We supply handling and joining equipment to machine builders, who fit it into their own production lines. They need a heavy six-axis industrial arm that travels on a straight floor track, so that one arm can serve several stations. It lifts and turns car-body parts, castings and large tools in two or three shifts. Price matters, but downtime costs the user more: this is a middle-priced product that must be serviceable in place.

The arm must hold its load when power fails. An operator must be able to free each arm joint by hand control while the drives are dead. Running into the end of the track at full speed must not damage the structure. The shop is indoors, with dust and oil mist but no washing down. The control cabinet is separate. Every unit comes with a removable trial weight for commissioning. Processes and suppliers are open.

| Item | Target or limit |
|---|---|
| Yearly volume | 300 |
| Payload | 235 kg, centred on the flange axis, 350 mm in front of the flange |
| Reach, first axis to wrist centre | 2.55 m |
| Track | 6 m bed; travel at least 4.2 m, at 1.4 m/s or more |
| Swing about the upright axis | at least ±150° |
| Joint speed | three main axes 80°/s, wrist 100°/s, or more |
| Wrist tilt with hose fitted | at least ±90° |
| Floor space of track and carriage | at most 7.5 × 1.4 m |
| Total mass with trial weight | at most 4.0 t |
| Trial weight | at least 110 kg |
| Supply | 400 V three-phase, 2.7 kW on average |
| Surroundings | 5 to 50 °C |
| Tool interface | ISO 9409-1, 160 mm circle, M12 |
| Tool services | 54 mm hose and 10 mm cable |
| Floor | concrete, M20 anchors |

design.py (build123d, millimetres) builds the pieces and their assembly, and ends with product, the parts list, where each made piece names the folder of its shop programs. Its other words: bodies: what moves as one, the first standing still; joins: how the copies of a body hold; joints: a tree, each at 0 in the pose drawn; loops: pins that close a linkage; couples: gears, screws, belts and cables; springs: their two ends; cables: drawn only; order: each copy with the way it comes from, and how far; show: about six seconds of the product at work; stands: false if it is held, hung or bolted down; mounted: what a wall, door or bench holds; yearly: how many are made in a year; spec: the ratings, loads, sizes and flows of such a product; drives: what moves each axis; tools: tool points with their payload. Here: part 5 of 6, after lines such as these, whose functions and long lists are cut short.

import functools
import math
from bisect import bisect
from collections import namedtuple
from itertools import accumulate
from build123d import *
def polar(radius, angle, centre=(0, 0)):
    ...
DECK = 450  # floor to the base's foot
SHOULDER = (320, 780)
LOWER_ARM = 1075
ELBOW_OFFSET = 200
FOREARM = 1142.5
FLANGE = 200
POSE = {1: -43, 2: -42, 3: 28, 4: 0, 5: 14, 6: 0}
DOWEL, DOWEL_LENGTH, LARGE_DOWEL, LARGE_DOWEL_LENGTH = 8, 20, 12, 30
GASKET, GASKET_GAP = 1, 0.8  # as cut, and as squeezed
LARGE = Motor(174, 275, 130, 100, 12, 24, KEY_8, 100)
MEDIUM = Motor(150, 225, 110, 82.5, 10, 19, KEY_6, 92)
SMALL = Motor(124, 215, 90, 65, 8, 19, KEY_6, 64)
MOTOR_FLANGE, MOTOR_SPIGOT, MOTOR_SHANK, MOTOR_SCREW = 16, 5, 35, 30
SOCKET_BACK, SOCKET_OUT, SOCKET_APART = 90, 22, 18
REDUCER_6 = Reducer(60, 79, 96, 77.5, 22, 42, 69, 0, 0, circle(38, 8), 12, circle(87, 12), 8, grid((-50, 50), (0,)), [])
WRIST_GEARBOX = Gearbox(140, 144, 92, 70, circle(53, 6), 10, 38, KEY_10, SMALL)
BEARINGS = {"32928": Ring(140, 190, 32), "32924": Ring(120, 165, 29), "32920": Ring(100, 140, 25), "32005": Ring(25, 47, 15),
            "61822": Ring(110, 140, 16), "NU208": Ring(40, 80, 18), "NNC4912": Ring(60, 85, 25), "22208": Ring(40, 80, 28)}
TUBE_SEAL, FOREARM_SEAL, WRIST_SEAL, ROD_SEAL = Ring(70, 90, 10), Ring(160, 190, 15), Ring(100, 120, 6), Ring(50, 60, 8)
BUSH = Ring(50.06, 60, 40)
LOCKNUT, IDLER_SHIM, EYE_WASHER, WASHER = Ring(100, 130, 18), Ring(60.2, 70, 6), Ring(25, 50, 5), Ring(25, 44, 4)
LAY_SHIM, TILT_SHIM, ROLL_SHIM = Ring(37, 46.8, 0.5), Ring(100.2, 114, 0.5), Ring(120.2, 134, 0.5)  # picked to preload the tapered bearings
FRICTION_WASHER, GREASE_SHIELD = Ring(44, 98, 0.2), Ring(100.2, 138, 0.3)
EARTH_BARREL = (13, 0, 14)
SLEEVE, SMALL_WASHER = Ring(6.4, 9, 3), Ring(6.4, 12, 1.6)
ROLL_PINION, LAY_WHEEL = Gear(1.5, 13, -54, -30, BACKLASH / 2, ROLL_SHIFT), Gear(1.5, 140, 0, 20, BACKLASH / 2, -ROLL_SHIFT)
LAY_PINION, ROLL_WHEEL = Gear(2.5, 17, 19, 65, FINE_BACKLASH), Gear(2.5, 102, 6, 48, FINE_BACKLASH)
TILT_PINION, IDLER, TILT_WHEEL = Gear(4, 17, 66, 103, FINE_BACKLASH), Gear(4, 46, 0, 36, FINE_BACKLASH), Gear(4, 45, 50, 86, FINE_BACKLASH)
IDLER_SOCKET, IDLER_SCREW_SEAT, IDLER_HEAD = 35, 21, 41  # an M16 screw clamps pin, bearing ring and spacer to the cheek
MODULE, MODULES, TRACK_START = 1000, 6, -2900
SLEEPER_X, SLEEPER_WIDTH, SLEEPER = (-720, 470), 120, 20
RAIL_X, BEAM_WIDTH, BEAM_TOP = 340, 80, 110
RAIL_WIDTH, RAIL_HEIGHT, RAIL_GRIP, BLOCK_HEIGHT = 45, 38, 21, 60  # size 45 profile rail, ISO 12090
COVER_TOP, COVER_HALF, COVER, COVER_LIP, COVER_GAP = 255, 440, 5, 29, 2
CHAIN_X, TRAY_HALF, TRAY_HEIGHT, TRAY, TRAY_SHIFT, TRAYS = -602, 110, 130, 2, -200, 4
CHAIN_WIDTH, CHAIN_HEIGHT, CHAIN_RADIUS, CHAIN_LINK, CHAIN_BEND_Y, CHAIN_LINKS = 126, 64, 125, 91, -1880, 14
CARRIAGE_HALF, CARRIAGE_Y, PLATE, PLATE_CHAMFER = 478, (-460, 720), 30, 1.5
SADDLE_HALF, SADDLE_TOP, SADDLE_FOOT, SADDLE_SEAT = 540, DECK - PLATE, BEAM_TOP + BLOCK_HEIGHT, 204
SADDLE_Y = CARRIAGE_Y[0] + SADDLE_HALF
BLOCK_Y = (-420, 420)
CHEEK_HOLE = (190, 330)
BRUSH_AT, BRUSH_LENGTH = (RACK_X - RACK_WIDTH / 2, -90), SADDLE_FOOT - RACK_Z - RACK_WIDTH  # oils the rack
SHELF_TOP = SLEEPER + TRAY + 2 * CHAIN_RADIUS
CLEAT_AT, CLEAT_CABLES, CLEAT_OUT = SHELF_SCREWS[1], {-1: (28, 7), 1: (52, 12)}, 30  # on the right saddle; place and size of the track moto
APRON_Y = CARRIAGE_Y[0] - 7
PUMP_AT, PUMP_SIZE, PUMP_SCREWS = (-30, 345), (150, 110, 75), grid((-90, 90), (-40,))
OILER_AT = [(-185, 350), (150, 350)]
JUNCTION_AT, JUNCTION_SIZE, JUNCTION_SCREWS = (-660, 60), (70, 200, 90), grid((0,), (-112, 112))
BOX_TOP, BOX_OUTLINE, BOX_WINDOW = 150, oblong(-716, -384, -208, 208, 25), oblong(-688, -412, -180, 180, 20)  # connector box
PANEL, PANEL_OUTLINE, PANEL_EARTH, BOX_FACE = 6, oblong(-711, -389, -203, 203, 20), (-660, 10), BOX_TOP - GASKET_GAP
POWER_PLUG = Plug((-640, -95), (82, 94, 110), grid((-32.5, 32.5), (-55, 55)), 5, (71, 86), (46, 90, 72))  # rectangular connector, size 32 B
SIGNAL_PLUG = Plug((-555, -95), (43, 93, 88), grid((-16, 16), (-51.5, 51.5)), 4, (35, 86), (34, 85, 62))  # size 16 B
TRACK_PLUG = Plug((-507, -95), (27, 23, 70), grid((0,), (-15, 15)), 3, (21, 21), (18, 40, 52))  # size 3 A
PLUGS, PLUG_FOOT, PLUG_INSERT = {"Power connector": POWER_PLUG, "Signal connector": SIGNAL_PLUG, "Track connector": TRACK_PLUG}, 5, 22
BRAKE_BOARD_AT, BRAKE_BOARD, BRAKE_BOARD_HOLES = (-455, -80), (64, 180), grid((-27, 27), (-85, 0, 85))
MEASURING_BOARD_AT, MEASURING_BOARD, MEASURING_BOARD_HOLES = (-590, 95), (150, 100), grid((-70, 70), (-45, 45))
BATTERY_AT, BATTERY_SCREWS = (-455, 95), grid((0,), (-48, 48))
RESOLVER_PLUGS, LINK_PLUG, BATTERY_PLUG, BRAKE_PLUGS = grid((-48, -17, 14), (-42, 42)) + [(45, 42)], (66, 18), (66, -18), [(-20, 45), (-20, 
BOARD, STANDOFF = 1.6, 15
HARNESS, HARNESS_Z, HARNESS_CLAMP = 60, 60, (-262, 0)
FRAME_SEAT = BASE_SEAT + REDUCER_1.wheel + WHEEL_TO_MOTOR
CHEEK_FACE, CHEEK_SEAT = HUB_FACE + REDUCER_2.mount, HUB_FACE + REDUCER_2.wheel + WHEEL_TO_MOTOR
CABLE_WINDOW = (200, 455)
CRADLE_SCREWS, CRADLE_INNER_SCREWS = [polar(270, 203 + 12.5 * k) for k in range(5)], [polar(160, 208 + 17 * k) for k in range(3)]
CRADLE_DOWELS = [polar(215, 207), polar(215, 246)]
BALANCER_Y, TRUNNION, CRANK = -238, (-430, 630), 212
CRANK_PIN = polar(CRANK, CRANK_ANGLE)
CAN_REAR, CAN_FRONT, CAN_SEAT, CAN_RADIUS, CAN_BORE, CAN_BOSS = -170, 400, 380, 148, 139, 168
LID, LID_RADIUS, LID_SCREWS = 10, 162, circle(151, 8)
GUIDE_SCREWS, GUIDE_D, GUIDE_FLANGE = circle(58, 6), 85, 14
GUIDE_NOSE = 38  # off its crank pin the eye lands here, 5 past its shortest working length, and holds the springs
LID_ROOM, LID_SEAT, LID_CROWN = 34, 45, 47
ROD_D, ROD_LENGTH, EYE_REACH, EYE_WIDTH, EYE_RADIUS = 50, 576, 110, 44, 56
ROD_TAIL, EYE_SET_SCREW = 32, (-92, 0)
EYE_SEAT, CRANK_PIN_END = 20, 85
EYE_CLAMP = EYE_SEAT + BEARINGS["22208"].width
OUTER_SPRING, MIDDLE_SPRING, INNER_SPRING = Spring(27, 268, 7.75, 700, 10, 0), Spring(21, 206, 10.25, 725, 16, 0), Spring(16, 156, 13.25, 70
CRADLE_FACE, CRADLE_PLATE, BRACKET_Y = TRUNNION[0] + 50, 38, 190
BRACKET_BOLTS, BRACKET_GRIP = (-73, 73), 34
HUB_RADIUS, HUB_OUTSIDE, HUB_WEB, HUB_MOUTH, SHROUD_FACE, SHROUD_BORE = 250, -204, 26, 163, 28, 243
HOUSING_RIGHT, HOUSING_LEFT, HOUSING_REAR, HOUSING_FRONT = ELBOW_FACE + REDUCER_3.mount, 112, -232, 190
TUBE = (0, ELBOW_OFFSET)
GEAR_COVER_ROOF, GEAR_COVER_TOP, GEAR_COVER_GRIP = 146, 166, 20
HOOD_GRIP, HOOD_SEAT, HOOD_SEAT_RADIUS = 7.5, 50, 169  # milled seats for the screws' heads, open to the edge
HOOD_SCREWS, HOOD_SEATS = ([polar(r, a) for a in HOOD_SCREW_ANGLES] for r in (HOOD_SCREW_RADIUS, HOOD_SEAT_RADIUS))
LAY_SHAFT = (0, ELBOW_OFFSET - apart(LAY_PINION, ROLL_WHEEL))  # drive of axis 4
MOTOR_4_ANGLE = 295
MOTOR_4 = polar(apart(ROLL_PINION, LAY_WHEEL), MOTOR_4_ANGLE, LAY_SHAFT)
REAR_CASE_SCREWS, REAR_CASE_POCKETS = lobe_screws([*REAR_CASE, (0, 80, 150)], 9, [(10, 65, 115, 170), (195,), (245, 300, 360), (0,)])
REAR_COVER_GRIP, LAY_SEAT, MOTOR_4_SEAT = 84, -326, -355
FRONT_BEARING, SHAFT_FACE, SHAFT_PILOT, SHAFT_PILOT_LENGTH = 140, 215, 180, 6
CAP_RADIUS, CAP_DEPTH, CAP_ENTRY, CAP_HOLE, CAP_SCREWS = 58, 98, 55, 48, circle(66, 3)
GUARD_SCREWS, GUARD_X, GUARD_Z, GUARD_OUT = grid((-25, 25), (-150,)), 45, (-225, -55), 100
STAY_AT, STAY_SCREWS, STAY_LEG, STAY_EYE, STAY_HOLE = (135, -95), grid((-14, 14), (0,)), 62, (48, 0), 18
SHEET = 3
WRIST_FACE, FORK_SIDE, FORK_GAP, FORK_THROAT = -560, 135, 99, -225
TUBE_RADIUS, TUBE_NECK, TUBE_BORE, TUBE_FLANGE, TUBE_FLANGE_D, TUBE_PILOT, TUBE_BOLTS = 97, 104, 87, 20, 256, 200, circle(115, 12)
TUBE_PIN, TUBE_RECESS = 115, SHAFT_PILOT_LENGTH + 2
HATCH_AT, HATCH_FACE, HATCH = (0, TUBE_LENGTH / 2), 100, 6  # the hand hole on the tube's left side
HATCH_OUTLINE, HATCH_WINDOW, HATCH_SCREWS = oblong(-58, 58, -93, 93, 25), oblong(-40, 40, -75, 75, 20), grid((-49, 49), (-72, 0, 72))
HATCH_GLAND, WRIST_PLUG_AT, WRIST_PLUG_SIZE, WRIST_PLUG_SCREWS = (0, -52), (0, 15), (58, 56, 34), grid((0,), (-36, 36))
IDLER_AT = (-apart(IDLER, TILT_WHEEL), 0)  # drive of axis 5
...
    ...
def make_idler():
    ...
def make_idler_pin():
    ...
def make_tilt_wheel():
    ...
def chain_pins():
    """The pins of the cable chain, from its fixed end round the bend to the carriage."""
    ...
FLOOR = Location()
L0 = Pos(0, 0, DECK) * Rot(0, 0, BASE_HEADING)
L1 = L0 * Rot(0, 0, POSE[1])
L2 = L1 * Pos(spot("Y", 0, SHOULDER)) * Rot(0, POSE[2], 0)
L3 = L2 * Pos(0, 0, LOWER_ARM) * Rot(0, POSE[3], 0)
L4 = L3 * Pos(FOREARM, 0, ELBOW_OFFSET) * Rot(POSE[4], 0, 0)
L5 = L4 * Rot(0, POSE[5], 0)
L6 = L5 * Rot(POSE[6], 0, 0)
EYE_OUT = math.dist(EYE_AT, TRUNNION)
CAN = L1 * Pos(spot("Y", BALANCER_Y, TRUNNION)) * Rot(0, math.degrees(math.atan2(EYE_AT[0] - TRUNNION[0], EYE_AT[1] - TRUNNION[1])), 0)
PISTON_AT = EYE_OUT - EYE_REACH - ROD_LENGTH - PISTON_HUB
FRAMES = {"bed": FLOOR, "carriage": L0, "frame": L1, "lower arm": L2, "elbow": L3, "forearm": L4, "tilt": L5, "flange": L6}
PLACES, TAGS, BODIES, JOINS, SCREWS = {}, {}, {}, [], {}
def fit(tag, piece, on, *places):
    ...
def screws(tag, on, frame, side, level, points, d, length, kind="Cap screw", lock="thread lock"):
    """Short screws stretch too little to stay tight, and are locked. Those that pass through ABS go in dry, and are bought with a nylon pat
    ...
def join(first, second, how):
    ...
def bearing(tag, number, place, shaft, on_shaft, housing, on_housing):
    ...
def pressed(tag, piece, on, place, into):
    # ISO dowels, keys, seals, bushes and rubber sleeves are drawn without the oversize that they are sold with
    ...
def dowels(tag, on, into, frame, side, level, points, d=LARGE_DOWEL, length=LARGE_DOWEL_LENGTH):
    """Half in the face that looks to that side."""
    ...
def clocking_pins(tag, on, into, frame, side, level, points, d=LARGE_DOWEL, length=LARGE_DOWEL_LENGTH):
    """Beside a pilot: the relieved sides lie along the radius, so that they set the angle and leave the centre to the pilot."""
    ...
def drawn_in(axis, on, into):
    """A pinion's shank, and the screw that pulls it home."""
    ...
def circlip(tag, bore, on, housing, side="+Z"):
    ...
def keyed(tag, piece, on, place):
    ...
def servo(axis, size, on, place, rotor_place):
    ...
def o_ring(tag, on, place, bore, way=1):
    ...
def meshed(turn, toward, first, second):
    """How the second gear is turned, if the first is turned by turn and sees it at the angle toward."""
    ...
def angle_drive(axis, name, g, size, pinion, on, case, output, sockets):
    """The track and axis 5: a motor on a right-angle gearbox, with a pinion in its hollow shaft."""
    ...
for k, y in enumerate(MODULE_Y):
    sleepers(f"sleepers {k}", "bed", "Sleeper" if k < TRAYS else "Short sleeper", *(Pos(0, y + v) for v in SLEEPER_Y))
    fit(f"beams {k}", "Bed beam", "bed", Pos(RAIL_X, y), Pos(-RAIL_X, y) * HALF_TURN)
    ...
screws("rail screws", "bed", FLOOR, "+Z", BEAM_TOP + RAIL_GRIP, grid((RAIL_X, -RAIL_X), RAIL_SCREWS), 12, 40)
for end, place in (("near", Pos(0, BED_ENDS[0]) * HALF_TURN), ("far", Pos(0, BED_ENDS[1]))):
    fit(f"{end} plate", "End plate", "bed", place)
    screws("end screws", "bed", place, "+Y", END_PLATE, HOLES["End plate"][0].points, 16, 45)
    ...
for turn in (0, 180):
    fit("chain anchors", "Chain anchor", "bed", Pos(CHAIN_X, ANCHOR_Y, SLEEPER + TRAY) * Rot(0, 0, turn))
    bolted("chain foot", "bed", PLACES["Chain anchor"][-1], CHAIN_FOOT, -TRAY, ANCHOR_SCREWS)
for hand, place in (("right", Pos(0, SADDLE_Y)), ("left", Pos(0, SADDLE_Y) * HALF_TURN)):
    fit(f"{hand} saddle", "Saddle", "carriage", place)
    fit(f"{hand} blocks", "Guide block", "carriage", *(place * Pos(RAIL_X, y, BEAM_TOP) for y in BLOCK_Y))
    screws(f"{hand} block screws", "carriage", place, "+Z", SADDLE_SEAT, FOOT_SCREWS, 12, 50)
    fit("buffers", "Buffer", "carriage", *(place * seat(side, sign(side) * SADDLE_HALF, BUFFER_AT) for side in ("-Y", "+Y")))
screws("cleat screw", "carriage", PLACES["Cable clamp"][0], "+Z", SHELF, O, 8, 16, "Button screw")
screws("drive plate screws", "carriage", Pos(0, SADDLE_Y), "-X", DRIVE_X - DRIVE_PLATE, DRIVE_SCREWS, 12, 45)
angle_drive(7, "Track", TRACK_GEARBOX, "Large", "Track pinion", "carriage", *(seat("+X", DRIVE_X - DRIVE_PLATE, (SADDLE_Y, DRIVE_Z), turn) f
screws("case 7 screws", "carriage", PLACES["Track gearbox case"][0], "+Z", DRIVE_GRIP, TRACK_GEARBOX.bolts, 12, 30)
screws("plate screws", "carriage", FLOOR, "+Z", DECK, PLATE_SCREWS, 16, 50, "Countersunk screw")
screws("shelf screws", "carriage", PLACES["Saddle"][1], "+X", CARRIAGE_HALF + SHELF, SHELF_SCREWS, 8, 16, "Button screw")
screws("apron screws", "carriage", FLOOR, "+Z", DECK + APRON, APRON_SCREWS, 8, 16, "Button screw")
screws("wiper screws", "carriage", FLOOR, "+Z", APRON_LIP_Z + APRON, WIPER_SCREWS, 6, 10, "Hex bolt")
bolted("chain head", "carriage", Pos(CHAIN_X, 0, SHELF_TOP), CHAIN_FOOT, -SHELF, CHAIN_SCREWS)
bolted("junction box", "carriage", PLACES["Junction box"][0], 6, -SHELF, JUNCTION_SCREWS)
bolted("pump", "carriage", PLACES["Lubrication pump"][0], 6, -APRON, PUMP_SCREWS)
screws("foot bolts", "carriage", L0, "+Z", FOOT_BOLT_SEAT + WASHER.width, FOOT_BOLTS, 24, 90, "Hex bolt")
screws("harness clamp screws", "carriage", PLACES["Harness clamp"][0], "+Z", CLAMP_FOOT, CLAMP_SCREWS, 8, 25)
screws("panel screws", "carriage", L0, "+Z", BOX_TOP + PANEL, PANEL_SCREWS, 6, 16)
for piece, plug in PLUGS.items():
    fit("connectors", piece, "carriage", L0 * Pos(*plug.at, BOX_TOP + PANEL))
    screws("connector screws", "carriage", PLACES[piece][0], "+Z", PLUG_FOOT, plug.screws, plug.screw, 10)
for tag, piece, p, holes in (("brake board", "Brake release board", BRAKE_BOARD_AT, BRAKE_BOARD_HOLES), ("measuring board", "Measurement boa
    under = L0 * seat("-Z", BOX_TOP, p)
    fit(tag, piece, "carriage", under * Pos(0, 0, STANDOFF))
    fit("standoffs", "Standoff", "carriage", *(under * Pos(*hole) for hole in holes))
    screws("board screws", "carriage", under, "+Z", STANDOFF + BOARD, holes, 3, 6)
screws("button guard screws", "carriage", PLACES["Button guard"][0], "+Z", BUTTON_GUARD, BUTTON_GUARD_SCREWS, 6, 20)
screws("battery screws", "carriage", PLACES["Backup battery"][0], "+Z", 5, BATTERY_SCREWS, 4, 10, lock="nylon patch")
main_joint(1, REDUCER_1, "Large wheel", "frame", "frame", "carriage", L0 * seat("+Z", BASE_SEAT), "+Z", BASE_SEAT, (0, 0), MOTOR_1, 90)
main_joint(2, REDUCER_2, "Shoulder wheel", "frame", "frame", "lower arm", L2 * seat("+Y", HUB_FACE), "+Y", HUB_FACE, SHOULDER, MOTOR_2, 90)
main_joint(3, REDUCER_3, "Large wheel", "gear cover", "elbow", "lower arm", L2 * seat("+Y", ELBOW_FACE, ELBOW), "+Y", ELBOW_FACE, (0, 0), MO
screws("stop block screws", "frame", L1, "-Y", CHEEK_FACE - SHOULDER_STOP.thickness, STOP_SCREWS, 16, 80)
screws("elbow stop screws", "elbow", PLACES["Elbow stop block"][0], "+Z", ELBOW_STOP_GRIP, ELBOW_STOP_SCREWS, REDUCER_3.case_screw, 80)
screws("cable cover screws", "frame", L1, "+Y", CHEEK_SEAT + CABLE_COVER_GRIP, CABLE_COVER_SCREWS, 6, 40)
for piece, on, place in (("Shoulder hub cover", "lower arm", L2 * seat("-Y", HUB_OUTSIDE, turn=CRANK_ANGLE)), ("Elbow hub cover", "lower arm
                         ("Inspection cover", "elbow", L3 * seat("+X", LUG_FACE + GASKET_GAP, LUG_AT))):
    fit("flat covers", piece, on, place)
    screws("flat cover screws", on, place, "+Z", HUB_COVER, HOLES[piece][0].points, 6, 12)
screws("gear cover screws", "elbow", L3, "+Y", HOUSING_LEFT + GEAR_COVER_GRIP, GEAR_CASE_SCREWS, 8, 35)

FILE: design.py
screws("hood screws", "elbow", PLACES["Motor hood"][0], "+Z", HOOD_GRIP, HOOD_SCREWS, 6, 20)
screws("guard screws", "elbow", L3, "+Y", GEAR_COVER_TOP + SHEET, GUARD_SCREWS, 6, 12)
STAY = L3 * Pos(spot("Y", GEAR_COVER_TOP, STAY_AT))
fit("stay", "Cable stay", "elbow", STAY)  # for the user's own lines
screws("stay screws", "elbow", STAY, "+Y", SHEET, STAY_SCREWS, 6, 12)

# Axis 4: two spur stages to the tube shaft
SHAFT = L4 * seat("+X", -FOREARM)
LAY = L3 * seat("-X", HOUSING_REAR + BEARINGS["32005"].width, LAY_SHAFT, 90)
keyed("tube shaft", "Tube shaft", "forearm", SHAFT)
bearing("front bearing", "32928", SHAFT * Pos(0, 0, FRONT_BEARING), "tube shaft", "forearm", "housing", "elbow")
bearing("rear bearing", "32924", SHAFT * seat("-Z", HOUSING_REAR + BEARINGS["32924"].width), "tube shaft", "forearm", "housing", "elbow")
pressed("front seal", "Forearm seal", "elbow", L3 * seat("+X", HOUSING_FRONT - FOREARM_SEAL.width, TUBE), "housing")
fit("roll shim", "Roll shim", "forearm", SHAFT * seat("-Z", HOUSING_REAR))  # the wheel goes home on the shaft's shoulder, and this shim alone sets the preload
pressed("roll wheel", "Roll wheel", "forearm", SHAFT * seat("-Z", HOUSING_REAR - ROLL_SHIM.width), "tube shaft")
fit("locknut", "Locknut", "forearm", PLACES["Roll wheel"][0] * Pos(0, 0, ROLL_WHEEL.end))
keyed("lay shaft", "Lay shaft", "lay shaft", LAY)
pressed("lay wheel", "Lay wheel", "lay shaft", LAY * Pos(0, 0, 86), "lay shaft")
for end, level, into in (("front", HOUSING_REAR + BEARINGS["32005"].width, "housing"), ("rear", LAY_SEAT - LAY_SHIM.width, "rear cover")):
    pressed(f"lay {end} ring", "Eccentric ring", "elbow", L3 * seat("-X", level, LAY_SHAFT), into)  # both at the same angle
bearing("lay front bearing", "32005", LAY, "lay shaft", "lay shaft", "lay front ring", "elbow")
bearing("lay rear bearing", "32005", L3 * seat("-X", LAY_SEAT, LAY_SHAFT), "lay shaft", "lay shaft", "lay rear ring", "elbow")
fit("lay shim", "Lay shim", "elbow", L3 * seat("-X", LAY_SEAT - BEARINGS["32005"].width, LAY_SHAFT))
screws("rear cover screws", "elbow", L3, "-X", HOUSING_REAR - REAR_COVER_GRIP, REAR_CASE_SCREWS, 8, 100)
keyed("pinion 4", "Roll pinion", "rotor 4", L3 * seat("-X", MOTOR_4_SEAT, MOTOR_4, meshed(90, MOTOR_4_ANGLE, LAY_WHEEL, ROLL_PINION)))
servo(4, "Medium", "elbow", L3 * seat("-X", MOTOR_4_SEAT, MOTOR_4), PLACES["Roll pinion"][0])
drawn_in(4, "rotor 4", "rotor 4")
o_ring("motor 4 ring", "elbow", PLACES["Medium motor housing"][0], MEDIUM.spigot + 4)
screws("motor 4 screws", "elbow", PLACES["Medium motor housing"][0], "+Z", MOTOR_FLANGE, motor_bolts(MEDIUM), MEDIUM.screw, MOTOR_SCREW)
pressed("rear seal", "Sleeve seal", "elbow", L3 * seat("-X", MOTOR_4_SEAT + TUBE_SEAL.width, TUBE), "rear cover")
fit("cable cap", "Cable cap", "elbow", L3 * seat("-X", MOTOR_4_SEAT, TUBE))
for tag, piece, level in (("cap sleeves", "Spacer sleeve", 0), ("cap washers", "Washer M6", SHEET)):
    fit(tag, piece, "elbow", *(PLACES["Cable cap"][0] * Pos(*p, level) for p in CAP_SCREWS))
screws("cable cap screws", "elbow", PLACES["Cable cap"][0], "+Z", SHEET + SMALL_WASHER.width, CAP_SCREWS, 6, 12, lock="nylon patch")
clocking_pins("tube pin", "forearm", "tube shaft", SHAFT, "+Z", SHAFT_FACE, [(TUBE_PIN, 0)], DOWEL, DOWEL_LENGTH)
fit("tube", "Forearm tube", "forearm", SHAFT * Pos(0, 0, SHAFT_FACE) * Rot(0, 0, -90))
HATCH_COVER = PLACES["Forearm tube"][0] * seat("+Y", HATCH_FACE, HATCH_AT)
fit("hatch", "Forearm cover", "forearm", HATCH_COVER)
screws("hatch screws", "forearm", HATCH_COVER, "+Z", HATCH, HATCH_SCREWS, 6, 16)
fit("gland", "Cable gland", "forearm", HATCH_COVER * Pos(*HATCH_GLAND, HATCH))
fit("wrist connector", "Wrist connector", "forearm", HATCH_COVER * seat("-Z", 0, WRIST_PLUG_AT))
screws("wrist connector screws", "forearm", PLACES["Wrist connector"][0], "+Z", PLUG_FOOT, WRIST_PLUG_SCREWS, 4, 10)
screws("tube screws", "forearm", SHAFT, "+Z", SHAFT_FACE + TUBE_FLANGE, TUBE_BOLTS, 12, 40)

# The wrist: axis 5 through a pinion, an idler and a wheel in the right cheek; axis 6 tilts with the flange
fit("fork", "Wrist fork", "forearm", L4)
screws("fork screws", "forearm", L4, "-X", WRIST_FACE - TUBE_FLANGE, TUBE_BOLTS, 12, 40)
clocking_pins("fork pin", "forearm", "fork", L4, "-X", WRIST_FACE, [(TUBE_PIN, 0)], DOWEL, DOWEL_LENGTH)
fit("tilt housing", "Tilt housing", "tilt", L5)
for side, tag, piece, grip, plug in (("-Y", "tilt wheel", "Tilt wheel", 60, "Oil plug"), ("+Y", "trunnion", "Cable trunnion", TRUNNION_LENGTH + FINGER, "Vent plug")):
    cheek = L4 * seat(side, sign(side) * FORK_SIDE)
    fit(tag, piece, "tilt", L5 * seat(side, sign(side) * TILT_SEAT))
    screws("tilt screws", "tilt", PLACES[piece][0], "+Z", grip, TILT_BOLTS, 12, 80)
    bearing(f"{tag} bearing", "32920", cheek * Pos(0, 0, -BEARINGS["32920"].width), tag, "tilt", "fork", "forearm")
    pressed("wrist seals", "Wrist seal", "forearm", L4 * seat(side, sign(side) * (FORK_GAP + 0.5)), "fork")
    cover = cheek * Pos(0, 0, GASKET_GAP)
    fit("wrist gaskets", "Wrist gasket", "forearm", cheek)
    fit("wrist covers", "Wrist cover", "forearm", cover)
    screws("wrist cover screws", "forearm", cover, "+Z", WRIST_COVER_GRIP, WRIST_COVER_SCREWS, 6, 40)
    fit("wrist plugs", plug, "forearm", cover * Pos(*WRIST_PLUG, WRIST_COVER_HEIGHT))  # these slow gears and bearings run in grease
fit("friction washer", "Friction washer", "tilt", PLACES["Tilt wheel"][0])
fit("grease shield", "Grease shield", "tilt", L5 * seat("+Y", FORK_SIDE))  # the left cheek is the dry cable way
fit("tilt shim", "Tilt shim", "tilt", L5 * seat("+Y", FORK_SIDE + GREASE_SHIELD.width))
fit("finger", "Stop finger", "tilt", PLACES["Cable trunnion"][0] * Pos(0, 0, TRUNNION_LENGTH))
for k, p in enumerate(TILT_STOPS):
    pressed(f"tilt stop {k}", "Tilt stop pin", "forearm", L4 * seat("+Y", FORK_SIDE - TILT_STOP_DEPTH, p), "fork")
    pressed("tilt dampers", "Tilt damper", "forearm", L4 * seat("+Y", FORK_SIDE, p), f"tilt stop {k}")
IDLER_TURN = meshed(-POSE[5], 180, TILT_WHEEL, IDLER)
IDLER_FOOT = L4 * seat("-Y", -FORK_SIDE, IDLER_AT, IDLER_TURN)
pressed("idler pin", "Idler pin", "forearm", L4 * seat("-Y", -FORK_SIDE, IDLER_AT, 180), "fork")  # its angle sets the idler to the wheel
screws("idler screw", "forearm", PLACES["Idler pin"][0], "+Z", IDLER_SCREW_SEAT, O, 16, 80)
fit("idler shim", "Idler shim", "forearm", IDLER_FOOT)
fit("idler", "Idler", "idler", IDLER_FOOT * Pos(0, 0, 3))
bearing("idler bearing", "NNC4912", IDLER_FOOT * Pos(0, 0, IDLER_SHIM.width), "idler pin", "forearm", "idler", "idler")
circlip("idler clip", 85, "idler", "idler")
MOUNT, TILT_DRIVE = (L4 * seat("-Y", -WRIST_GEARBOX.depth / 2, GEARBOX_AT, turn) for turn in (180, meshed(IDLER_TURN, 180, IDLER, TILT_PINION)))
angle_drive(5, "Wrist", WRIST_GEARBOX, "Small", "Tilt pinion", "forearm", MOUNT, TILT_DRIVE, 0)
fit("mount", "Gearbox mount", "forearm", MOUNT)  # the best of its six positions sets the pinion to the idler; sealant on both faces
screws("mount screws", "forearm", MOUNT, "+Z", 55, MOUNT_SCREWS, 8, 25)
screws("case 5 screws", "forearm", MOUNT, "+Z", 24, WRIST_GEARBOX.bolts, 10, 40)
bearing("pinion bearing", "NU208", MOUNT * Pos(0, 0, MOUNT_SEAT), "pinion 5", "pinion 5", "mount", "forearm")
circlip("mount clip", 80, "forearm", "mount")
CASE_6, MOTOR_6 = L5 * seat("-X", CARRIER_6), L5 * seat("-X", CARRIER_6 - REDUCER_6.end)
fit("case 6", "Reducer 6 case", "tilt", CASE_6)
fit("carrier 6", "Reducer 6 carrier", "flange", L6 * seat("-X", CARRIER_6))
fit("input 6", "Reducer 6 input", "rotor 6", MOTOR_6)
servo(6, "Small", "tilt", MOTOR_6, MOTOR_6)
join("input 6", "rotor 6", "press")  # a keyed push fit
o_ring("motor 6 ring", "tilt", MOTOR_6, SMALL.spigot + 4)
screws("motor 6 screws", "tilt", MOTOR_6, "+Z", MOTOR_FLANGE, motor_bolts(SMALL), SMALL.screw, MOTOR_SCREW)
screws("case 6 screws", "tilt", CASE_6, "-Z", REDUCER_6.head, REDUCER_6.case_bolts, 8, 35)
fit("tilt cap", "Tilt cap", "tilt", L5 * seat("-X", TILT_REAR))
screws("tilt cap screws", "tilt", PLACES["Tilt cap"][0], "+Z", TILT_CAP_GRIP, TILT_CAP_SCREWS, 6, 40)
TOOL = L6 * seat("+X", 0)
fit("tool flange", "Tool flange", "flange", TOOL)
clocking_pins("flange pins", "flange", "tool flange", TOOL, "-Z", CARRIER_6, REDUCER_6.carrier_pins)
screws("tool flange screws", "flange", TOOL, "+Z", FLANGE - 20, REDUCER_6.carrier_bolts, 12, 35)

# Hose holders and the test load
pressed("tool pin", "Dowel 12x30", "flange", TOOL * Pos(*TOOL_PIN, FLANGE - 12), "tool flange")
fit("holder", "Hose holder", "flange", TOOL * Pos(0, 0, FLANGE))
for piece, on, place, length in (("Forearm hose clamp", "forearm", L4 * seat("+Y", FORK_SIDE, FOREARM_CLAMP), 25), ("Flange hose clamp", "flange", TOOL * Pos(*HOLDER_CLAMP, FLANGE + HOLDER), 20)):
    fit("clamps", piece, on, place)
    screws("clamp screws", on, place, "+Z", CLAMP_FOOT, CLAMP_SCREWS, 8, length)
fit("load flange", "Load flange", "flange", TOOL * Pos(0, 0, FLANGE + HOLDER))
fit("load tube", "Load tube", "flange", TOOL * Pos(0, 0, LOAD_X[0] - LOAD_TUBE_LENGTH))
fit("load block", "Load block", "flange", L6)
join("load tube", "load flange", "weld")  # MAG fillet welds
join("load tube", "load block", "weld")
screws("load screws", "flange", PLACES["Load flange"][0], "+Z", LOAD_FLANGE, TOOL_HOLES[::2], 12, 50)
for k in range(LOAD_PLATES):
    fit(f"load plate {k}", "Load plate", "flange", L6 * Pos(LOAD_X[1] + k * LOAD_PLATE, 0))
screws("load bolts", "flange", L6, "+X", LOAD_X[1] + LOAD_PLATES * LOAD_PLATE, LOAD_BOLTS, 16, 80, "Hex bolt")
fit("eye bolt", "Eye bolt", "flange", L6 * Pos(*LOAD_EYE, LOAD_Z[1]) * Rot(0, 0, -40))

# The balancer
fit("cradle", "Balancer cradle", "frame", L1)
dowels("cradle dowels", "frame", "frame", L1, "+Z", FRAME_SEAT, CRADLE_DOWELS, DOWEL, DOWEL_LENGTH)
screws("cradle screws", "frame", L1, "+Z", FRAME_SEAT + CRADLE_PLATE - 2, CRADLE_SCREWS, 16, 60)
screws("cradle inner screws", "frame", L1, "+Z", FRAME_SEAT + CRADLE_PLATE - 2, CRADLE_INNER_SCREWS, 12, 50)
fit("can", "Balancer housing", "balancer", CAN)
for side in ("+Y", "-Y"):
    middle = BALANCER_Y + sign(side) * BRACKET_Y
    fit(f"bracket {side}", "Trunnion bracket", "frame", L1 * seat(side, middle, TRUNNION))
    pressed(f"bush {side}", "Plain bush", "frame", PLACES["Trunnion bracket"][-1] * Pos(0, 0, -BUSH.width / 2), f"bracket {side}")
    screws("bracket screws", "frame", L1, "-X", CRADLE_FACE - BRACKET_GRIP, [(middle, TRUNNION[1] + v) for v in BRACKET_BOLTS], 16, 60)
    pressed("trunnion pins", "Trunnion pin", "balancer", CAN * seat(side, sign(side) * CAN_BOSS), "can")
fit("guide", "Rod guide", "balancer", CAN * Pos(0, 0, CAN_FRONT))
screws("guide screws", "balancer", CAN, "+Z", CAN_FRONT + GUIDE_FLANGE, GUIDE_SCREWS, 8, 25)
for k in (2, 1):
    pressed(f"guide bush {k}", "Plain bush", "balancer", CAN * Pos(0, 0, CAN_FRONT + GUIDE_NOSE - ROD_SEAL.width - k * BUSH.width), "guide")
pressed("rod seal", "Rod seal", "balancer", CAN * Pos(0, 0, CAN_FRONT + GUIDE_NOSE - ROD_SEAL.width), "guide")
fit("lid gasket", "Balancer gasket", "balancer", CAN * seat("-Z", CAN_REAR))
fit("lid", "Balancer lid", "balancer", CAN * seat("-Z", CAN_REAR - GASKET_GAP))
screws("lid screws", "balancer", PLACES["Balancer lid"][0], "+Z", LID, LID_SCREWS, 8, 25)
fit("lid plug", "Oil plug", "balancer", PLACES["Balancer lid"][0] * Pos(0, 0, LID_SEAT))
for piece, spring in (("Balancer spring", OUTER_SPRING), ("Balancer middle spring", MIDDLE_SPRING), ("Balancer inner spring", INNER_SPRING)):
    fit("springs", piece, "balancer", CAN * Pos(0, 0, PISTON_AT + spring.seat))
fit("rod", "Piston rod", "rod", CAN * Pos(0, 0, EYE_OUT - EYE_REACH))
fit("piston", "Piston", "rod", CAN * Pos(0, 0, PISTON_AT))
fit("piston nut", "Lock nut M24", "rod", CAN * seat("-Z", PISTON_AT))
fit("eye", "Rod eye", "rod", CAN * seat("-Y", 0, (0, EYE_OUT), 90))
fit("eye set screw", "Set screw M8x8", "rod", PLACES["Rod eye"][0] * Pos(*EYE_SET_SCREW, EYE_WIDTH / 2 - 2))
circlip("eye clip", 80, "rod", "eye")
CRANK_FOOT = L2 * seat("-Y", HUB_OUTSIDE, CRANK_PIN)
pressed("crank pin", "Crank pin", "lower arm", CRANK_FOOT, "lower arm")
bearing("eye bearing", "22208", CRANK_FOOT * Pos(0, 0, EYE_SEAT), "crank pin", "lower arm", "eye", "rod")
fit("eye washer", "Eye washer", "lower arm", CRANK_FOOT * Pos(0, 0, EYE_CLAMP))
fit("eye nut", "Lock nut M24", "lower arm", CRANK_FOOT * Pos(0, 0, EYE_CLAMP + EYE_WASHER.width))


# ---- Cable ways. A corner is (body, point); the harness is a bundle whose strands keep their places side by side.
def at(frame, *point):
    return (frame * Pos(*point)).position


def along(frame, *way):
    return at(frame, *way) - frame.position


def corners(on, *points, frame=None):
    return [(on, at(FRAMES[on] if frame is None else frame, *p)) for p in points]


def cable(d, finish, way, radius=None):
    """Straight runs between the corners, joined by bends of 3.6 diameters."""
    ways = [(b - a).normalized() for (_, a), (_, b) in zip(way, way[1:])]
    through = [[*way[0], ways[0]]]
    for (on, p), a, b in zip(way[1:], ways, ways[1:]):
        half, r = math.radians(a.get_angle(b)) / 2, radius or 3.6 * d
        if half < 0.02:
            through.append([on, p, b])
            continue
        through.append([on, p - a * r * math.tan(half), a])
        if half > 0.3:
            through.append([on, p + (b - a).normalized() * r * (1 / math.cos(half) - 1), (a + b).normalized()])
        through.append([on, p + b * r * math.tan(half), b])
    return {"d": d, "finish": finish, "through": through + [[*way[-1], ways[-1]]]}


POWER_CABLE, SIGNAL_CABLE, WRIST_LEADS = {1: 12, 2: 12, 3: 12, 4: 11, 5: 9, 6: 9}, 7, {5: 21, 6: 11}
CABLE_Y, GUARD_Y, CAP_X = CHEEK_SEAT + 44, GEAR_COVER_TOP + 58, MOTOR_4_SEAT - CAP_ENTRY
TRUNK = (corners("carriage", (-330, 0, HARNESS_Z), (0, 0, HARNESS_Z))
         + corners("frame", (0, 0, CABLE_WINDOW[1]), (CABLE_WINDOW[0], 15, CABLE_WINDOW[1]), (CABLE_WINDOW[0], CABLE_Y, CABLE_WINDOW[1]), (SHOULDER[0], CABLE_Y, SHOULDER[1]))
         + corners("lower arm", (0, -159, 0), (0, -159, 330), (0, -236, 700), (0, -284, 860), (0, -284, LOWER_ARM))
         + corners("elbow", (0, GUARD_Y, 0), (-290, GUARD_Y, 20), (CAP_X, 160, ELBOW_OFFSET), (CAP_X, *TUBE)) + corners("forearm", (-915, 0, 0)))


def strand(radius, angle, count):
    """The first corners of the strand that lies at that place in the bundle."""
    points = [p for _, p in TRUNK]
    ways = [(b - a).normalized() for a, b in zip(points, points[1:])]
    here, out = points[0] + along(L0, 0, *polar(radius, angle)), []
    for (on, p), a, b in zip(TRUNK[:count], ways[:1] + ways, ways + ways[-1:]):
        here += a * ((p - here).dot(a + b) / a.dot(a + b))
        out.append((on, here))
    return out


def motor_socket(axis, motor, on, hand, lead=90):
    """The last run of a cable, along the motor to its power (hand 1) or signal socket."""
    name, _, number = TAGS[f"motor {axis}"][0].rpartition("-")
    mouth = (motor.width / 2 + SOCKET_OUT, hand * SOCKET_APART)
    return corners(on, (*mouth, motor.length - SOCKET_BACK - lead), (*mouth, motor.length - SOCKET_BACK), frame=PLACES[name][int(number) - 1])


def motor_cable(axis, hand):
    """Power and brake cores (hand 1) from the power connector, or resolver and thermistor cores from the measurement board."""
    power = hand > 0
    if power:
        top = plug_pins(POWER_PLUG, 0, 13 * (axis - 3.5))
    else:
        top = (MEASURING_BOARD_AT[0] + RESOLVER_PLUGS[axis - 1][0], MEASURING_BOARD_AT[1] - RESOLVER_PLUGS[axis - 1][1], BOX_TOP - STANDOFF - BOARD)
    way = corners("carriage", top, (*top[:2], 70 - 5 * axis))
    if axis < 3:
        way += strand(23.5, 45 * axis + 12 * (hand - 1), 2)
        rise = way[-1][1] + Vector(0, 0, DECK + 470 + 20 * hand - way[-1][1].Z)
        way += [("frame", rise)] + (corners("frame", (-20, 200 + 10 * hand, 740)) if axis == 2 else []) + motor_socket(axis, LARGE, "frame", hand, 60)
    else:
        way += strand(14, 90 * axis + 22.5 * hand, {3: 12, 4: 13}.get(axis, 16))
        way += motor_socket(3, LARGE, "elbow", hand, 90) if axis == 3 else motor_socket(4, MEDIUM, "elbow", hand, 70) if axis == 4 else wrist_plug(axis, hand, -1)[::-1]
    return cable(POWER_CABLE[axis] if power else SIGNAL_CABLE, "black rubber", way)

def wrist_plug(axis, hand, way):
    """Out of the rear (way -1) or the front of the wrist connector."""
    across, end, high = hand * WRIST_LEADS[axis], WRIST_PLUG_SIZE[1] / 2, WRIST_PLUG_SIZE[2] - 7
    return corners("forearm", (across, way * end, high), (across, way * (end + 25), high), frame=PLACES["Wrist connector"][0])


def wrist_lead(axis, hand):
    """A wrist motor's own lead, which is laid while the wrist is on the bench."""
    z, over = -7 * hand, FORK_SIDE + 34
    if axis == 5:
        way = corners("forearm", (-535, 76, -hand * WRIST_LEADS[5]), (-495, SMALL.width / 2 + 2, 2 * z))
    else:
        way = corners("forearm", (-400, 75, z), (-305, over, z), (0, over, z)) + corners("tilt", (0, SMALL.width / 2 + 2, z))
    return cable(POWER_CABLE[axis] if hand > 0 else SIGNAL_CABLE, "black rubber", wrist_plug(axis, hand, 1) + way)


def chain_cable(d, finish, x, end):
    """From the cabinet's side of the tray through the chain to the carriage."""
    pins, x = chain_pins(), CHAIN_X + x
    mouth, bend = TRACK_START + TRAYS * MODULE + TRAY_SHIFT, [(x, CHAIN_BEND_Y - CHAIN_RADIUS + 5, z) for _, z in (pins[0], pins[-1])]
    way = corners("bed", (x, mouth, SLEEPER + TRAY + d / 2), (x, mouth - 80, SLEEPER + TRAY + d / 2), (x, mouth - 300, pins[0][1]))
    return cable(d, finish, way + corners("carriage", *bend, (x, *pins[-1]), *end, frame=FLOOR), CHAIN_RADIUS - 10)


def gland_of(piece):
    _, reach, height = PLUGS[piece].gland
    return at(PLACES[piece][0], 0, -reach, height)


def to_connector(x, piece, aside=0):
    gland, high = gland_of(piece) + Vector(0, aside, 0), chain_pins()[-1][1]
    return [(CHAIN_X + x, -380, high), (CHAIN_X + x + 45, 150, DECK + 60), (CHAIN_X + x + 110, gland.Y, gland.Z), gland]


def track_signal_cable():
    """The track's resolver and thermistor, from the junction box to the base."""
    gland, (x, y) = gland_of("Track connector"), JUNCTION_AT
    return cable(SIGNAL_CABLE, "black rubber", corners("carriage", (x, y + 60, SHELF_TOP + JUNCTION_SIZE[2]), (x, y + 60, DECK - 30), (-490, 220, DECK + 25), (-400, gland.Y, gland.Z), gland, frame=FLOOR))


def track_motor_cable(hand):
    """From the junction box across the carriage, round the cover's edge and over the rail to the motor."""
    aside, d = CLEAT_CABLES[hand]
    y, low = SADDLE_Y + CLEAT_AT[0] + aside, BEAM_TOP + RAIL_HEIGHT + 12
    x = JUNCTION_AT[0] - 12 * hand
    way = corners("carriage", (x, JUNCTION_AT[1] + JUNCTION_SIZE[1] / 2, CHEEK_HOLE[1]), (x, y, CHEEK_HOLE[1]), (CARRIAGE_HALF + CLEAT_OUT, y, CHEEK_HOLE[1]), (CARRIAGE_HALF + CLEAT_OUT, y, low), (300, y, low), frame=FLOOR)
    socket = motor_socket(7, LARGE, "carriage", hand)[1]
    return cable(d, "black rubber", way + [("carriage", Vector(socket[1].X, y, socket[1].Z)), socket])


def board_lead(start, end):
    return cable(6, "grey plastic", corners("carriage", start, (*start[:2], 85), (*end[:2], 85), end))


def board_plug(board_at, plug):
    return board_at[0] + plug[0], board_at[1] - plug[1], BOX_TOP - STANDOFF - BOARD


def plug_pins(plug, u, v):
    return plug.at[0] + u, plug.at[1] + v, BOX_TOP + PANEL - PLUG_INSERT


def earth_lead(way, on, k, rise):
    x, y, height = EARTH_BARREL
    return cable(5, "#9bb52a plastic", way + corners(on, (x, y, rise), (x, y, height), frame=PLACES["Earth terminal"][k]))


def oil_line(*points):
    return cable(4, "black plastic", corners("carriage", *points, frame=FLOOR))


def oil_lines(x, z):
    """From the pump to a distributor, and from there round the cover's edge to the two guide blocks of its side; on the right also to the rack's brush."""
    way = math.copysign(1, x)
    yield oil_line((PUMP_AT[0] + way * PUMP_SIZE[0] / 2, APRON_Y - 18, z - 40), (x - way * 18, APRON_Y - 18, z - 40))
    for k, y in enumerate([block - 85 for block in BLOCK_Y] + [BRUSH_AT[1]] * (way > 0)):
        front, edge, low = APRON_Y - 28 + 8 * k, way * (COVER_HALF + 14 + 7 * k), SADDLE_FOOT - 12
        end = [(BRUSH_AT[0] + 8, SADDLE_Y + y, low)] if k == 2 else [(way * RAIL_X, SADDLE_Y + y + ahead, low) for ahead in (0, 15.5)]
        yield oil_line((x + way * 18, front, z - 52), (edge, front, z - 60), (edge, front, low), (edge, SADDLE_Y + y, low), *end)


FOREARM_CLAMP_AT, FLANGE_CLAMP_AT = PLACES["Forearm hose clamp"][0], PLACES["Flange hose clamp"][0]
HOSE_WAY = [("forearm", FOREARM_CLAMP_AT, (-40, 0, CLAMP_HEIGHT), (1, 0, 0)), ("forearm", FOREARM_CLAMP_AT, (60, 0, CLAMP_HEIGHT), (1, 0, 0)),
            ("forearm", L4, (-60, 228, -72), (1, 0.05, -0.1)), ("forearm", L4, (150, 232, 100), (0.3, -0.02, 1)), ("flange", L6, (190, 200, 310), (0.4, -0.5, 0.75)),
            ("flange", FLANGE_CLAMP_AT, (45, 0, CLAMP_HEIGHT), (-1, 0, 0)), ("flange", FLANGE_CLAMP_AT, (-45, 0, CLAMP_HEIGHT), (-1, 0, 0)),
            ("flange", FLANGE_CLAMP_AT, (-160, -42, CLAMP_HEIGHT), (-0.77, -0.64, 0))]

# Supplies, all from the cabinet, which has their breakers and fuses, through the chain to the base's connectors and the carriage's junction box:
#   seven drive outputs, 3 x 400 V: 22 A rated and 66 A peak for motors 1 to 3 and the track (4 mm2), 9 / 27 A for motor 4 (2.5 mm2), 8 / 21 A for motors 5 and 6 (1.5 mm2);
#   in the power connector each phase has one 40 A contact, and those of motors 1 to 3 have two;
#   six lift lines 24 V, 1 A: signal connector, brake release board, power connector, brake cores of each motor cable;
#   release rail 24 V, 6 A, which no stop switches: signal connector, the six buttons; with the cabinet dead, any 24 V source on these two contacts feeds them;
#   logic rail 24 V, 0.3 A: signal connector, measurement board, which feeds and reads all seven resolvers; the 7.2 V battery keeps its turn counts;
#   the seven thermistors lie in series through the measurement board; the track's motor, brake and lubrication pump (24 V, 0.5 A) are wired through the junction box;
#   tool supply 24 V, 2 A: signal connector, middle of the harness, forearm cover, hose.
#   An emergency stop drops the lift lines at once; the drives brake and hold for 0.5 s, and then the cabinet's two motor contactors open.
#   Earth: from the cabinet to the bed's bolt; from the power connector to bolts on the connector plate and in the lower arm, and through a core of each motor cable to the link that carries it.
# Each motor cable ends in a plug with a gland, and the harness is tied to the lower arm's webs; plugs, ties and the slack that lets the forearm cover lift off are not drawn
CABLES = [
    *(motor_cable(axis, hand) for axis in range(1, 7) for hand in (1, -1)),
    *(wrist_lead(axis, hand) for axis in (5, 6) for hand in (1, -1)),
    cable(TOOL_CABLE, "black rubber", corners("carriage", plug_pins(SIGNAL_PLUG, 0, 0), (*SIGNAL_PLUG.at, 60)) + strand(0, 0, 16)
          + corners("forearm", (*HATCH_GLAND, -HATCH_FACE), (*HATCH_GLAND, FORK_SIDE + CLAMP_HEIGHT - HATCH_FACE - 35), frame=HATCH_COVER)
          + corners("forearm", (-110, 0, CLAMP_HEIGHT), (-30, 0, CLAMP_HEIGHT), frame=FOREARM_CLAMP_AT)),
    {"d": HOSE, "finish": "black plastic", "through": [[on, at(frame, *p), along(frame, *way).normalized()] for on, frame, p, way in HOSE_WAY]},
    *(chain_cable(18, "black rubber", x, to_connector(x, "Power connector", aside)) for x, aside in ((0, 10), (20, -10))),  # motors 1 and 2, and 3 to 6, into one gland with two holes
    chain_cable(14, "#8a8f55 plastic", 39, to_connector(39, "Signal connector")),
    *(chain_cable(d, finish, x, [(CHAIN_X + x, -400, chain_pins()[-1][1]), (JUNCTION_AT[0] + x + 26, -150, 320), (JUNCTION_AT[0] + x + 26, JUNCTION_AT[1] - JUNCTION_SIZE[1] / 2, 320)])
      for d, finish, x in ((14, "black rubber", -18), (9, "grey plastic", -33))),
    track_motor_cable(1), track_motor_cable(-1), track_signal_cable(), board_lead(plug_pins(TRACK_PLUG, 0, 0), board_plug(MEASURING_BOARD_AT, RESOLVER_PLUGS[-1])),
    cable(6, "black rubber", corners("carriage", (JUNCTION_AT[0] + 26, JUNCTION_AT[1] - JUNCTION_SIZE[1] / 2, 345), (JUNCTION_AT[0] + 26, SADDLE_Y - CHEEK_HOLE[0], 345),
                                     (PUMP_AT[0], SADDLE_Y - CHEEK_HOLE[0], PUMP_AT[1]), (PUMP_AT[0], APRON_Y, PUMP_AT[1]), frame=FLOOR)),
    board_lead(plug_pins(SIGNAL_PLUG, 0, 30), board_plug(MEASURING_BOARD_AT, LINK_PLUG)), board_lead(plug_pins(SIGNAL_PLUG, 0, -30), board_plug(BRAKE_BOARD_AT, BRAKE_PLUGS[0])),
    board_lead(plug_pins(POWER_PLUG, 20, 20), board_plug(BRAKE_BOARD_AT, BRAKE_PLUGS[1])), board_lead((*BATTERY_AT, BOX_TOP - 36), board_plug(MEASURING_BOARD_AT, BATTERY_PLUG)),
    earth_lead(corners("bed", (300, 90, 2.5 - SLEEPER), (220, 60, 2.5 - SLEEPER), (70, 0, 40), frame=PLACES["Earth terminal"][0]), "bed", 0, 40),
    earth_lead(corners("carriage", plug_pins(POWER_PLUG, -20, 36), (*plug_pins(POWER_PLUG, -20, 36)[:2], 105)), "carriage", 1, BOX_TOP - 105),
    earth_lead(corners("carriage", plug_pins(POWER_PLUG, -20, -36), (*plug_pins(POWER_PLUG, -20, -36)[:2], 25)) + strand(24, 225, 6) + [("lower arm", strand(24, 225, 6)[-1][1] + along(L2, 0, -350, 0))], "lower arm", 2, 42),
    *(line for p in OILER_AT for line in oil_lines(*p)),
]


# ---- Order of assembly
def place_of(copy):
    piece, _, number = copy.rpartition("-")
    return PLACES[piece][int(number) - 1]


def one(tag, k=0):
    return TAGS[tag][k]


def put(*tags, way=(0, 0, 1), travel=120, like=None):
    """The copies of these tags, or a group, in one step; way is given in the coordinates of the first copy, or of the tag like."""
    copies = [copy for tag in tags for copy in TAGS.get(tag, [tag])]
    return [{"put": copies, "from": along(place_of(one(like) if like else copies[0]), *way), "travel": travel}]


def each(*tags, travel=None):
    """Small parts, tag after tag, each along its own axis."""
    steps = {}
    for tag in tags:
        for copy in TAGS[tag]:
            way, piece = along(place_of(copy), 0, 0, 1), copy.rpartition("-")[0]
            step = {"put": [], "from": way, "travel": travel or (SCREWS[piece][2] + 5 if piece in SCREWS else 110)}
            steps.setdefault((tag, *(round(v, 2) for v in way)), step)["put"].append(copy)
    return list(steps.values())


def singly(*tags, travel=None):
    """The same, one copy at a time, where they stand round something."""
    return [{**step, "put": [copy]} for step in each(*tags, travel=travel) for copy in step["put"]]


def path(copies, *moves):
    return [{"put": copies, "path": moves}]


def group(name, *parts):
    return [{"group": name, "steps": [step for steps in parts for step in steps]}]


def reducer_steps(axis):
    return put(f"case {axis}", f"carrier {axis}", f"input {axis}")


def motor_steps(axis):
    """A motor gets its pinion and O-ring on the bench."""
    pinion, motor = f"pinion {axis}", f"motor {axis}"
    return (group(motor, put(pinion), put(f"{pinion} key", way=(1, 0, 0)), put(motor, f"rotor {axis}"), each(f"{pinion} screw"), put(f"{motor} ring", way=(0, 0, -1)))
            + put(f"@{motor}", like=motor) + each(f"{motor} screws"))


BACK = (0, 0, -1)
ORDER = [step for steps in (
    *(group(f"module {k}", put(f"sleepers {k}"), put(f"beams {k}"), each(f"beam screws {k}", travel=120), put(f"posts {k}"), each(f"post screws {k}"))
      + put(f"@module {k}", like=f"sleepers {k}", travel=300) for k in range(MODULES)),
    each("bed leveller nuts", "bed levellers"), *(put(*TAGS["splices"][k::2], way=(1, 0, 0)) for k in (0, 1)), each("splice screws"),
    path(TAGS["rack"], (0, 0, 100), (300, 0, 0)), each("rack screws", travel=70), path([one("rails")], (0, 0, 10), (200, 0, 0)), path([one("rails", 1)], (0, 0, 10), (-200, 0, 0)),
    each("rail screws", "bed earth", "trays", "tray screws"),
    *(group(f"{hand} runner", put(f"{hand} blocks"), put(f"{hand} saddle"), each(f"{hand} block screws", *more))
      + put(f"@{hand} runner", like="rails", way=(0, -1, 0), travel=3600) for hand, more in (("right", ("drive dowels", "brush", "cleat", "cleat screw")), ("left", ()))),
    *(group(f"{end} stop", put(f"{end} foot"), put(f"{end} gussets"), put(f"{end} plate", f"{end} pads", way=(0, -1, 0))) + put(f"@{end} stop", like=f"{end} plate", way=(0, 1, 0)) for end in ("near", "far")),
    each("end screws", "end leveller nuts", "end levellers", "buffers"),
    group("track pinion", put("pinion 7"), put("pinion 7 key", way=(1, 0, 0))),
    group("track drive", reducer_steps(7), put("drive plate", way=(1, 0, 0)), each("case 7 screws"), put("@track pinion", like="pinion 7"), each("pinion 7 screw", travel=200)),
    path(["@track drive"], (-100, 0, 0), (0, 0, 400)), each("drive plate screws"), each("motor 7 ring", travel=20), path(TAGS["motor 7"] + TAGS["rotor 7"], (0, 150, 0), (0, 0, 400)), singly("motor 7 screws", travel=320),
    put("shelf", travel=300), each("shelf screws"), put("chain", way=(0, -1, 0), travel=2700),
    each("chain anchors", "chain foot screws"), each("chain foot nuts", travel=10), each("chain head screws", "chain head nuts", "junction box", "junction box screws", "junction box nuts"),
    path([one("covers", 2)], (0, -750, 0), (0, 0, 300)), path([one("covers", 3)], (0, 750, 0), (0, 0, 300)), path(TAGS["covers"][:2] + TAGS["covers"][4:], (0, 0, 300)),
    each("cover screws", "plate", "plate screws", "foot pins"),
    group("apron", put("apron"), put("wiper", way=BACK), each("wiper screws", "pump", "pump screws", "pump nuts", "oilers", "oiler nuts")), put("@apron", like="apron", way=(0, -1, 0), travel=250), each("apron screws"),
    group("panel", put("panel"), each("panel earth", "connectors", "connector screws", "standoffs", "brake board", "measuring board", "board screws", "buttons", "button guard", "button guard screws", "battery", "battery screws")),
    group("stop pin", put("stop pin"), put("stop sleeve", way=BACK)), group("base", put("base"), each("carrier 1 pin")),
    group("frame", put("frame"), put("seal 1", way=BACK), each("case 1 pin", "case 2 pin", "stop dowels"), put("@stop pin", like="stop pin")),
    group("column", reducer_steps(1), each("wheel 1", "wheel 1 screws", "case 1 ring"), put("@frame", like="frame"), each("case 1 screws"), put("@base", like="base", way=BACK, travel=200), each("carrier 1 screws", "harness clamp", "harness clamp screws")),
    put("@column", like="base"), singly("foot washers", travel=40), singly("foot bolts", travel=120), each("frame plugs"), motor_steps(1),
    group("shoulder stop", put("stop block"), each("stop block dampers")), put("@shoulder stop", like="frame", way=(0, -1, 0)), each("stop block screws"),
    group("reducer 2", reducer_steps(2), each("wheel 2", "wheel 2 screws", "case 2 ring")), put("@reducer 2", like="case 2", way=BACK, travel=400), each("case 2 screws", "seal 2"),
    group("lower arm", put("lower arm"), each("carrier 2 pin", "carrier 3 pin")), put("@lower arm", like="lower arm", way=(0, -1, 0), travel=400), each("carrier 2 screws", "arm earth"), motor_steps(2),
    # the lay shaft's tapered bearings come apart: on the bench, the cups are pressed into housing and cover, and the cones onto the shaft
    group("housing", put("housing"), each("case 3 pin", "front bearing", "front seal", "lay front ring"), put(one("lay front bearing", 1))),
    group("rear cover", put("rear cover"), *(put(part, way=BACK, travel=150) for part in ("lay rear ring", "lay shim", one("lay rear bearing", 1)))),
    group("elbow stop", put("elbow stop"), each("elbow stop dampers")),
    group("lay shaft", put("lay shaft"), put("lay shaft key", way=(1, 0, 0)), put("lay wheel"), put(one("lay rear bearing")), put(one("lay front bearing"), way=BACK)),
    group("input shaft", put("input 3"), put("input bearing")),
    group("elbow", put("case 3", "carrier 3"), each("case 3 ring"), put("@housing", like="housing", way=(0, 1, 0), travel=320), each("case 3 screws"), put("@elbow stop", like="elbow stop"), each("elbow stop screws", travel=110),
          put("@input shaft", like="input 3", travel=320), each("input clip", "wheel 3", "wheel 3 screws", "gear cover dowels", "rear cover dowels"),
          # the tube shaft goes in chilled, through the seal and the front cone
          put("tube shaft", travel=620), put("rear bearing", travel=180), put("roll shim", travel=180), put("tube shaft key", way=(1, 0, 0)), each("roll wheel", "locknut", travel=150),
          put("@lay shaft", like="lay shaft", travel=160), put("@rear cover", like="rear cover", way=(-1, 0, 0), travel=150), each("rear cover screws", "rear seal"),
          put("gear gasket", way=(0, 1, 0)), put("gear cover", way=(0, 1, 0)), each("gear cover screws", "seal 3", "elbow plugs")),
    put("@elbow", like="case 3", travel=400), each("carrier 3 screws"), motor_steps(3), motor_steps(4), each("tube pin", "tube"), singly("tube screws"),
    group("tool flange", put("tool flange"), each("flange pins", "tool pin")),
    group("motor 6", put("input 6"), put("motor 6", "rotor 6")),  # the reducer's input gear comes loose, and goes into the motor's shaft on the bench
    group("axis 6", put("case 6", "carrier 6"), each("motor 6 ring"), put("@motor 6", like="motor 6"), each("motor 6 screws"), put("tilt housing", way=(-1, 0, 0), travel=260),
          each("case 6 screws", "tilt cap", "tilt cap screws"), put("@tool flange", like="tool flange"), each("tool flange screws", "friction washer")),
    group("tilt drive", reducer_steps(5), each("motor 5 ring"), put("motor 5", "rotor 5"), each("motor 5 screws")),
    group("tilt pinion", put("pinion 5"), put(one("pinion bearing"), way=BACK, travel=150), put("pinion 5 key", way=(1, 0, 0))),  # this bearing's rings come apart
    group("idler", put("idler"), put("idler bearing"), put("idler clip"), put("idler pin")),
    *(group(tag, put(tag), put(one(f"{tag} bearing"), way=BACK)) for tag in ("tilt wheel", "trunnion")),  # the cones go on at the bench, the cups into the fork
    group("wrist", put("fork"), put("@tilt drive", like="motor 5", travel=350), each("mount", "case 5 screws", "mount screws", "wrist seals"),
          put(one("pinion bearing", 1)), put("mount clip"), put("@tilt pinion", like="pinion 5", travel=160), each("pinion 5 screw", travel=200),
          put(one("tilt wheel bearing", 1)), put(one("trunnion bearing", 1)), put("@axis 6", like="tool flange", travel=350),
          put("@tilt wheel", like="tilt wheel"), put("@trunnion", like="trunnion"), each("grease shield", "tilt shim", "finger", "tilt screws", "idler shim"),
          put("@idler", like="idler"), each("idler screw", "tilt stop 0", "tilt stop 1", "tilt dampers", "fork pin")),
    put("@wrist", like="tube"), singly("fork screws"),
    # the harness is drawn in now, before the covers close; it meets the wrist motors' leads at the forearm's hand hole
    group("hatch", put("hatch"), each("gland", "wrist connector", "wrist connector screws")), put("@hatch", like="hatch"), each("hatch screws"),
    put("panel gasket"), put("@panel", like="panel"), singly("panel screws", travel=120),
    put("hood", travel=300), each("hood screws", "wrist gaskets", "wrist covers", "wrist cover screws", "wrist plugs"),
    each("cable cap", "cap sleeves", "cap washers", "cable cap screws", "inspection gasket", "flat covers", "flat cover screws"),
    *(put(tag, way=(0, 1, 0)) + each(f"{tag} screws") for tag in ("cable cover", "guard", "stay")), each("cradle dowels", "cradle", "cradle screws", "cradle inner screws", travel=70),
    group("rod guide", put("guide"), each("guide bush 2", "guide bush 1", "rod seal")), group("piston", put("rod"), put("piston", way=BACK), each("piston nut")),
    *(group(f"bracket {side}", put(f"bracket {side}"), put(f"bush {side}")) for side in ("+Y", "-Y")),
    # a press holds the springs down while the eye is screwed on; with the arm upright, a jack screw in the lid lifts the eye off the guide to take the crank pin
    group("balancer", put("can"), each("trunnion pins"), put("@rod guide", like="guide"), each("guide screws"), put("springs", way=BACK, travel=570), put("@piston", like="rod", way=BACK, travel=750),
          put("eye", way=(1, 0, 0)), each("eye set screw", "lid gasket", "lid", "lid screws"), *(put(f"@bracket {side}", like=f"bracket {side}") for side in ("+Y", "-Y"))),
    put("@balancer", like="frame", way=(-1, 0, 0), travel=750), each("bracket screws", "crank pin"), put("eye bearing"), each("eye clip", "eye washer", "eye nut", "lid plug"),
    group("test load", put("load flange"), put("load tube"), put("load block", way=(1, 0, 0)), *(put(f"load plate {k}", way=(1, 0, 0)) for k in range(LOAD_PLATES)), each("load bolts", "eye bolt")),
    put("holder"), put("@test load", like="load flange"), singly("load screws"), each("clamps", "clamp screws"),
) for step in steps]


def copies(piece, shape):
    return [place * shape for place in PLACES[piece]]


if __name__ == "__main__":
    assembly = Compound(children=[
        *copies("Base", make_base()),  # Base
        *copies("Frame", make_frame()),  # Frame
        *copies("Lower arm", make_lower_arm()),  # Lower arm
        *copies("Elbow housing", make_elbow_housing()),  # Elbow housing
        *copies("Tube shaft", make_tube_shaft()),  # Tube shaft
        *copies("Forearm tube", make_forearm_tube()),  # Forearm tube
        *copies("Wrist fork", make_wrist_fork()),  # Wrist fork
        *copies("Balancer cradle", make_balancer_cradle()),  # Balancer cradle
        *copies("Balancer housing", make_balancer_housing()),  # Balancer housing
        *copies("Tilt housing", make_tilt_housing()),  # Tilt housing
        *copies("Saddle", make_saddle()),  # Saddle
        *copies("Cable cover", make_cable_cover()),  # Cable cover
        *copies("Elbow gear cover", make_elbow_gear_cover()),  # Elbow gear cover
        *copies("Motor hood", make_motor_hood()),  # Motor hood
        *copies("Rear gear cover", make_rear_gear_cover()),  # Rear gear cover
        *copies("Wrist cover", make_wrist_cover()),  # Wrist cover
        *copies("Tilt cap", make_tilt_cap()),  # Tilt cap
        *copies("Balancer lid", make_balancer_lid()),  # Balancer lid
        *copies("Main pinion", make_main_pinion()),  # Main pinion
        *copies("Roll pinion", make_roll_pinion()),  # Roll pinion
        *copies("Large wheel", make_large_wheel()),  # Large wheel
        *copies("Shoulder wheel", make_shoulder_wheel()),  # Shoulder wheel
        *copies("Track pinion", make_track_pinion()),  # Track pinion
        *copies("Tilt pinion", make_tilt_pinion()),  # Tilt pinion
        *copies("Lay shaft", make_lay_shaft()),  # Lay shaft
        *copies("Lay wheel", make_lay_wheel()),  # Lay wheel
        *copies("Roll wheel", make_roll_wheel()),  # Roll wheel
        *copies("Idler", make_idler()),  # Idler
        *copies("Tilt wheel", make_tilt_wheel()),  # Tilt wheel
        *copies("Idler pin", make_idler_pin()),  # Idler pin
        *copies("Eccentric ring", make_eccentric_ring()),  # Eccentric ring
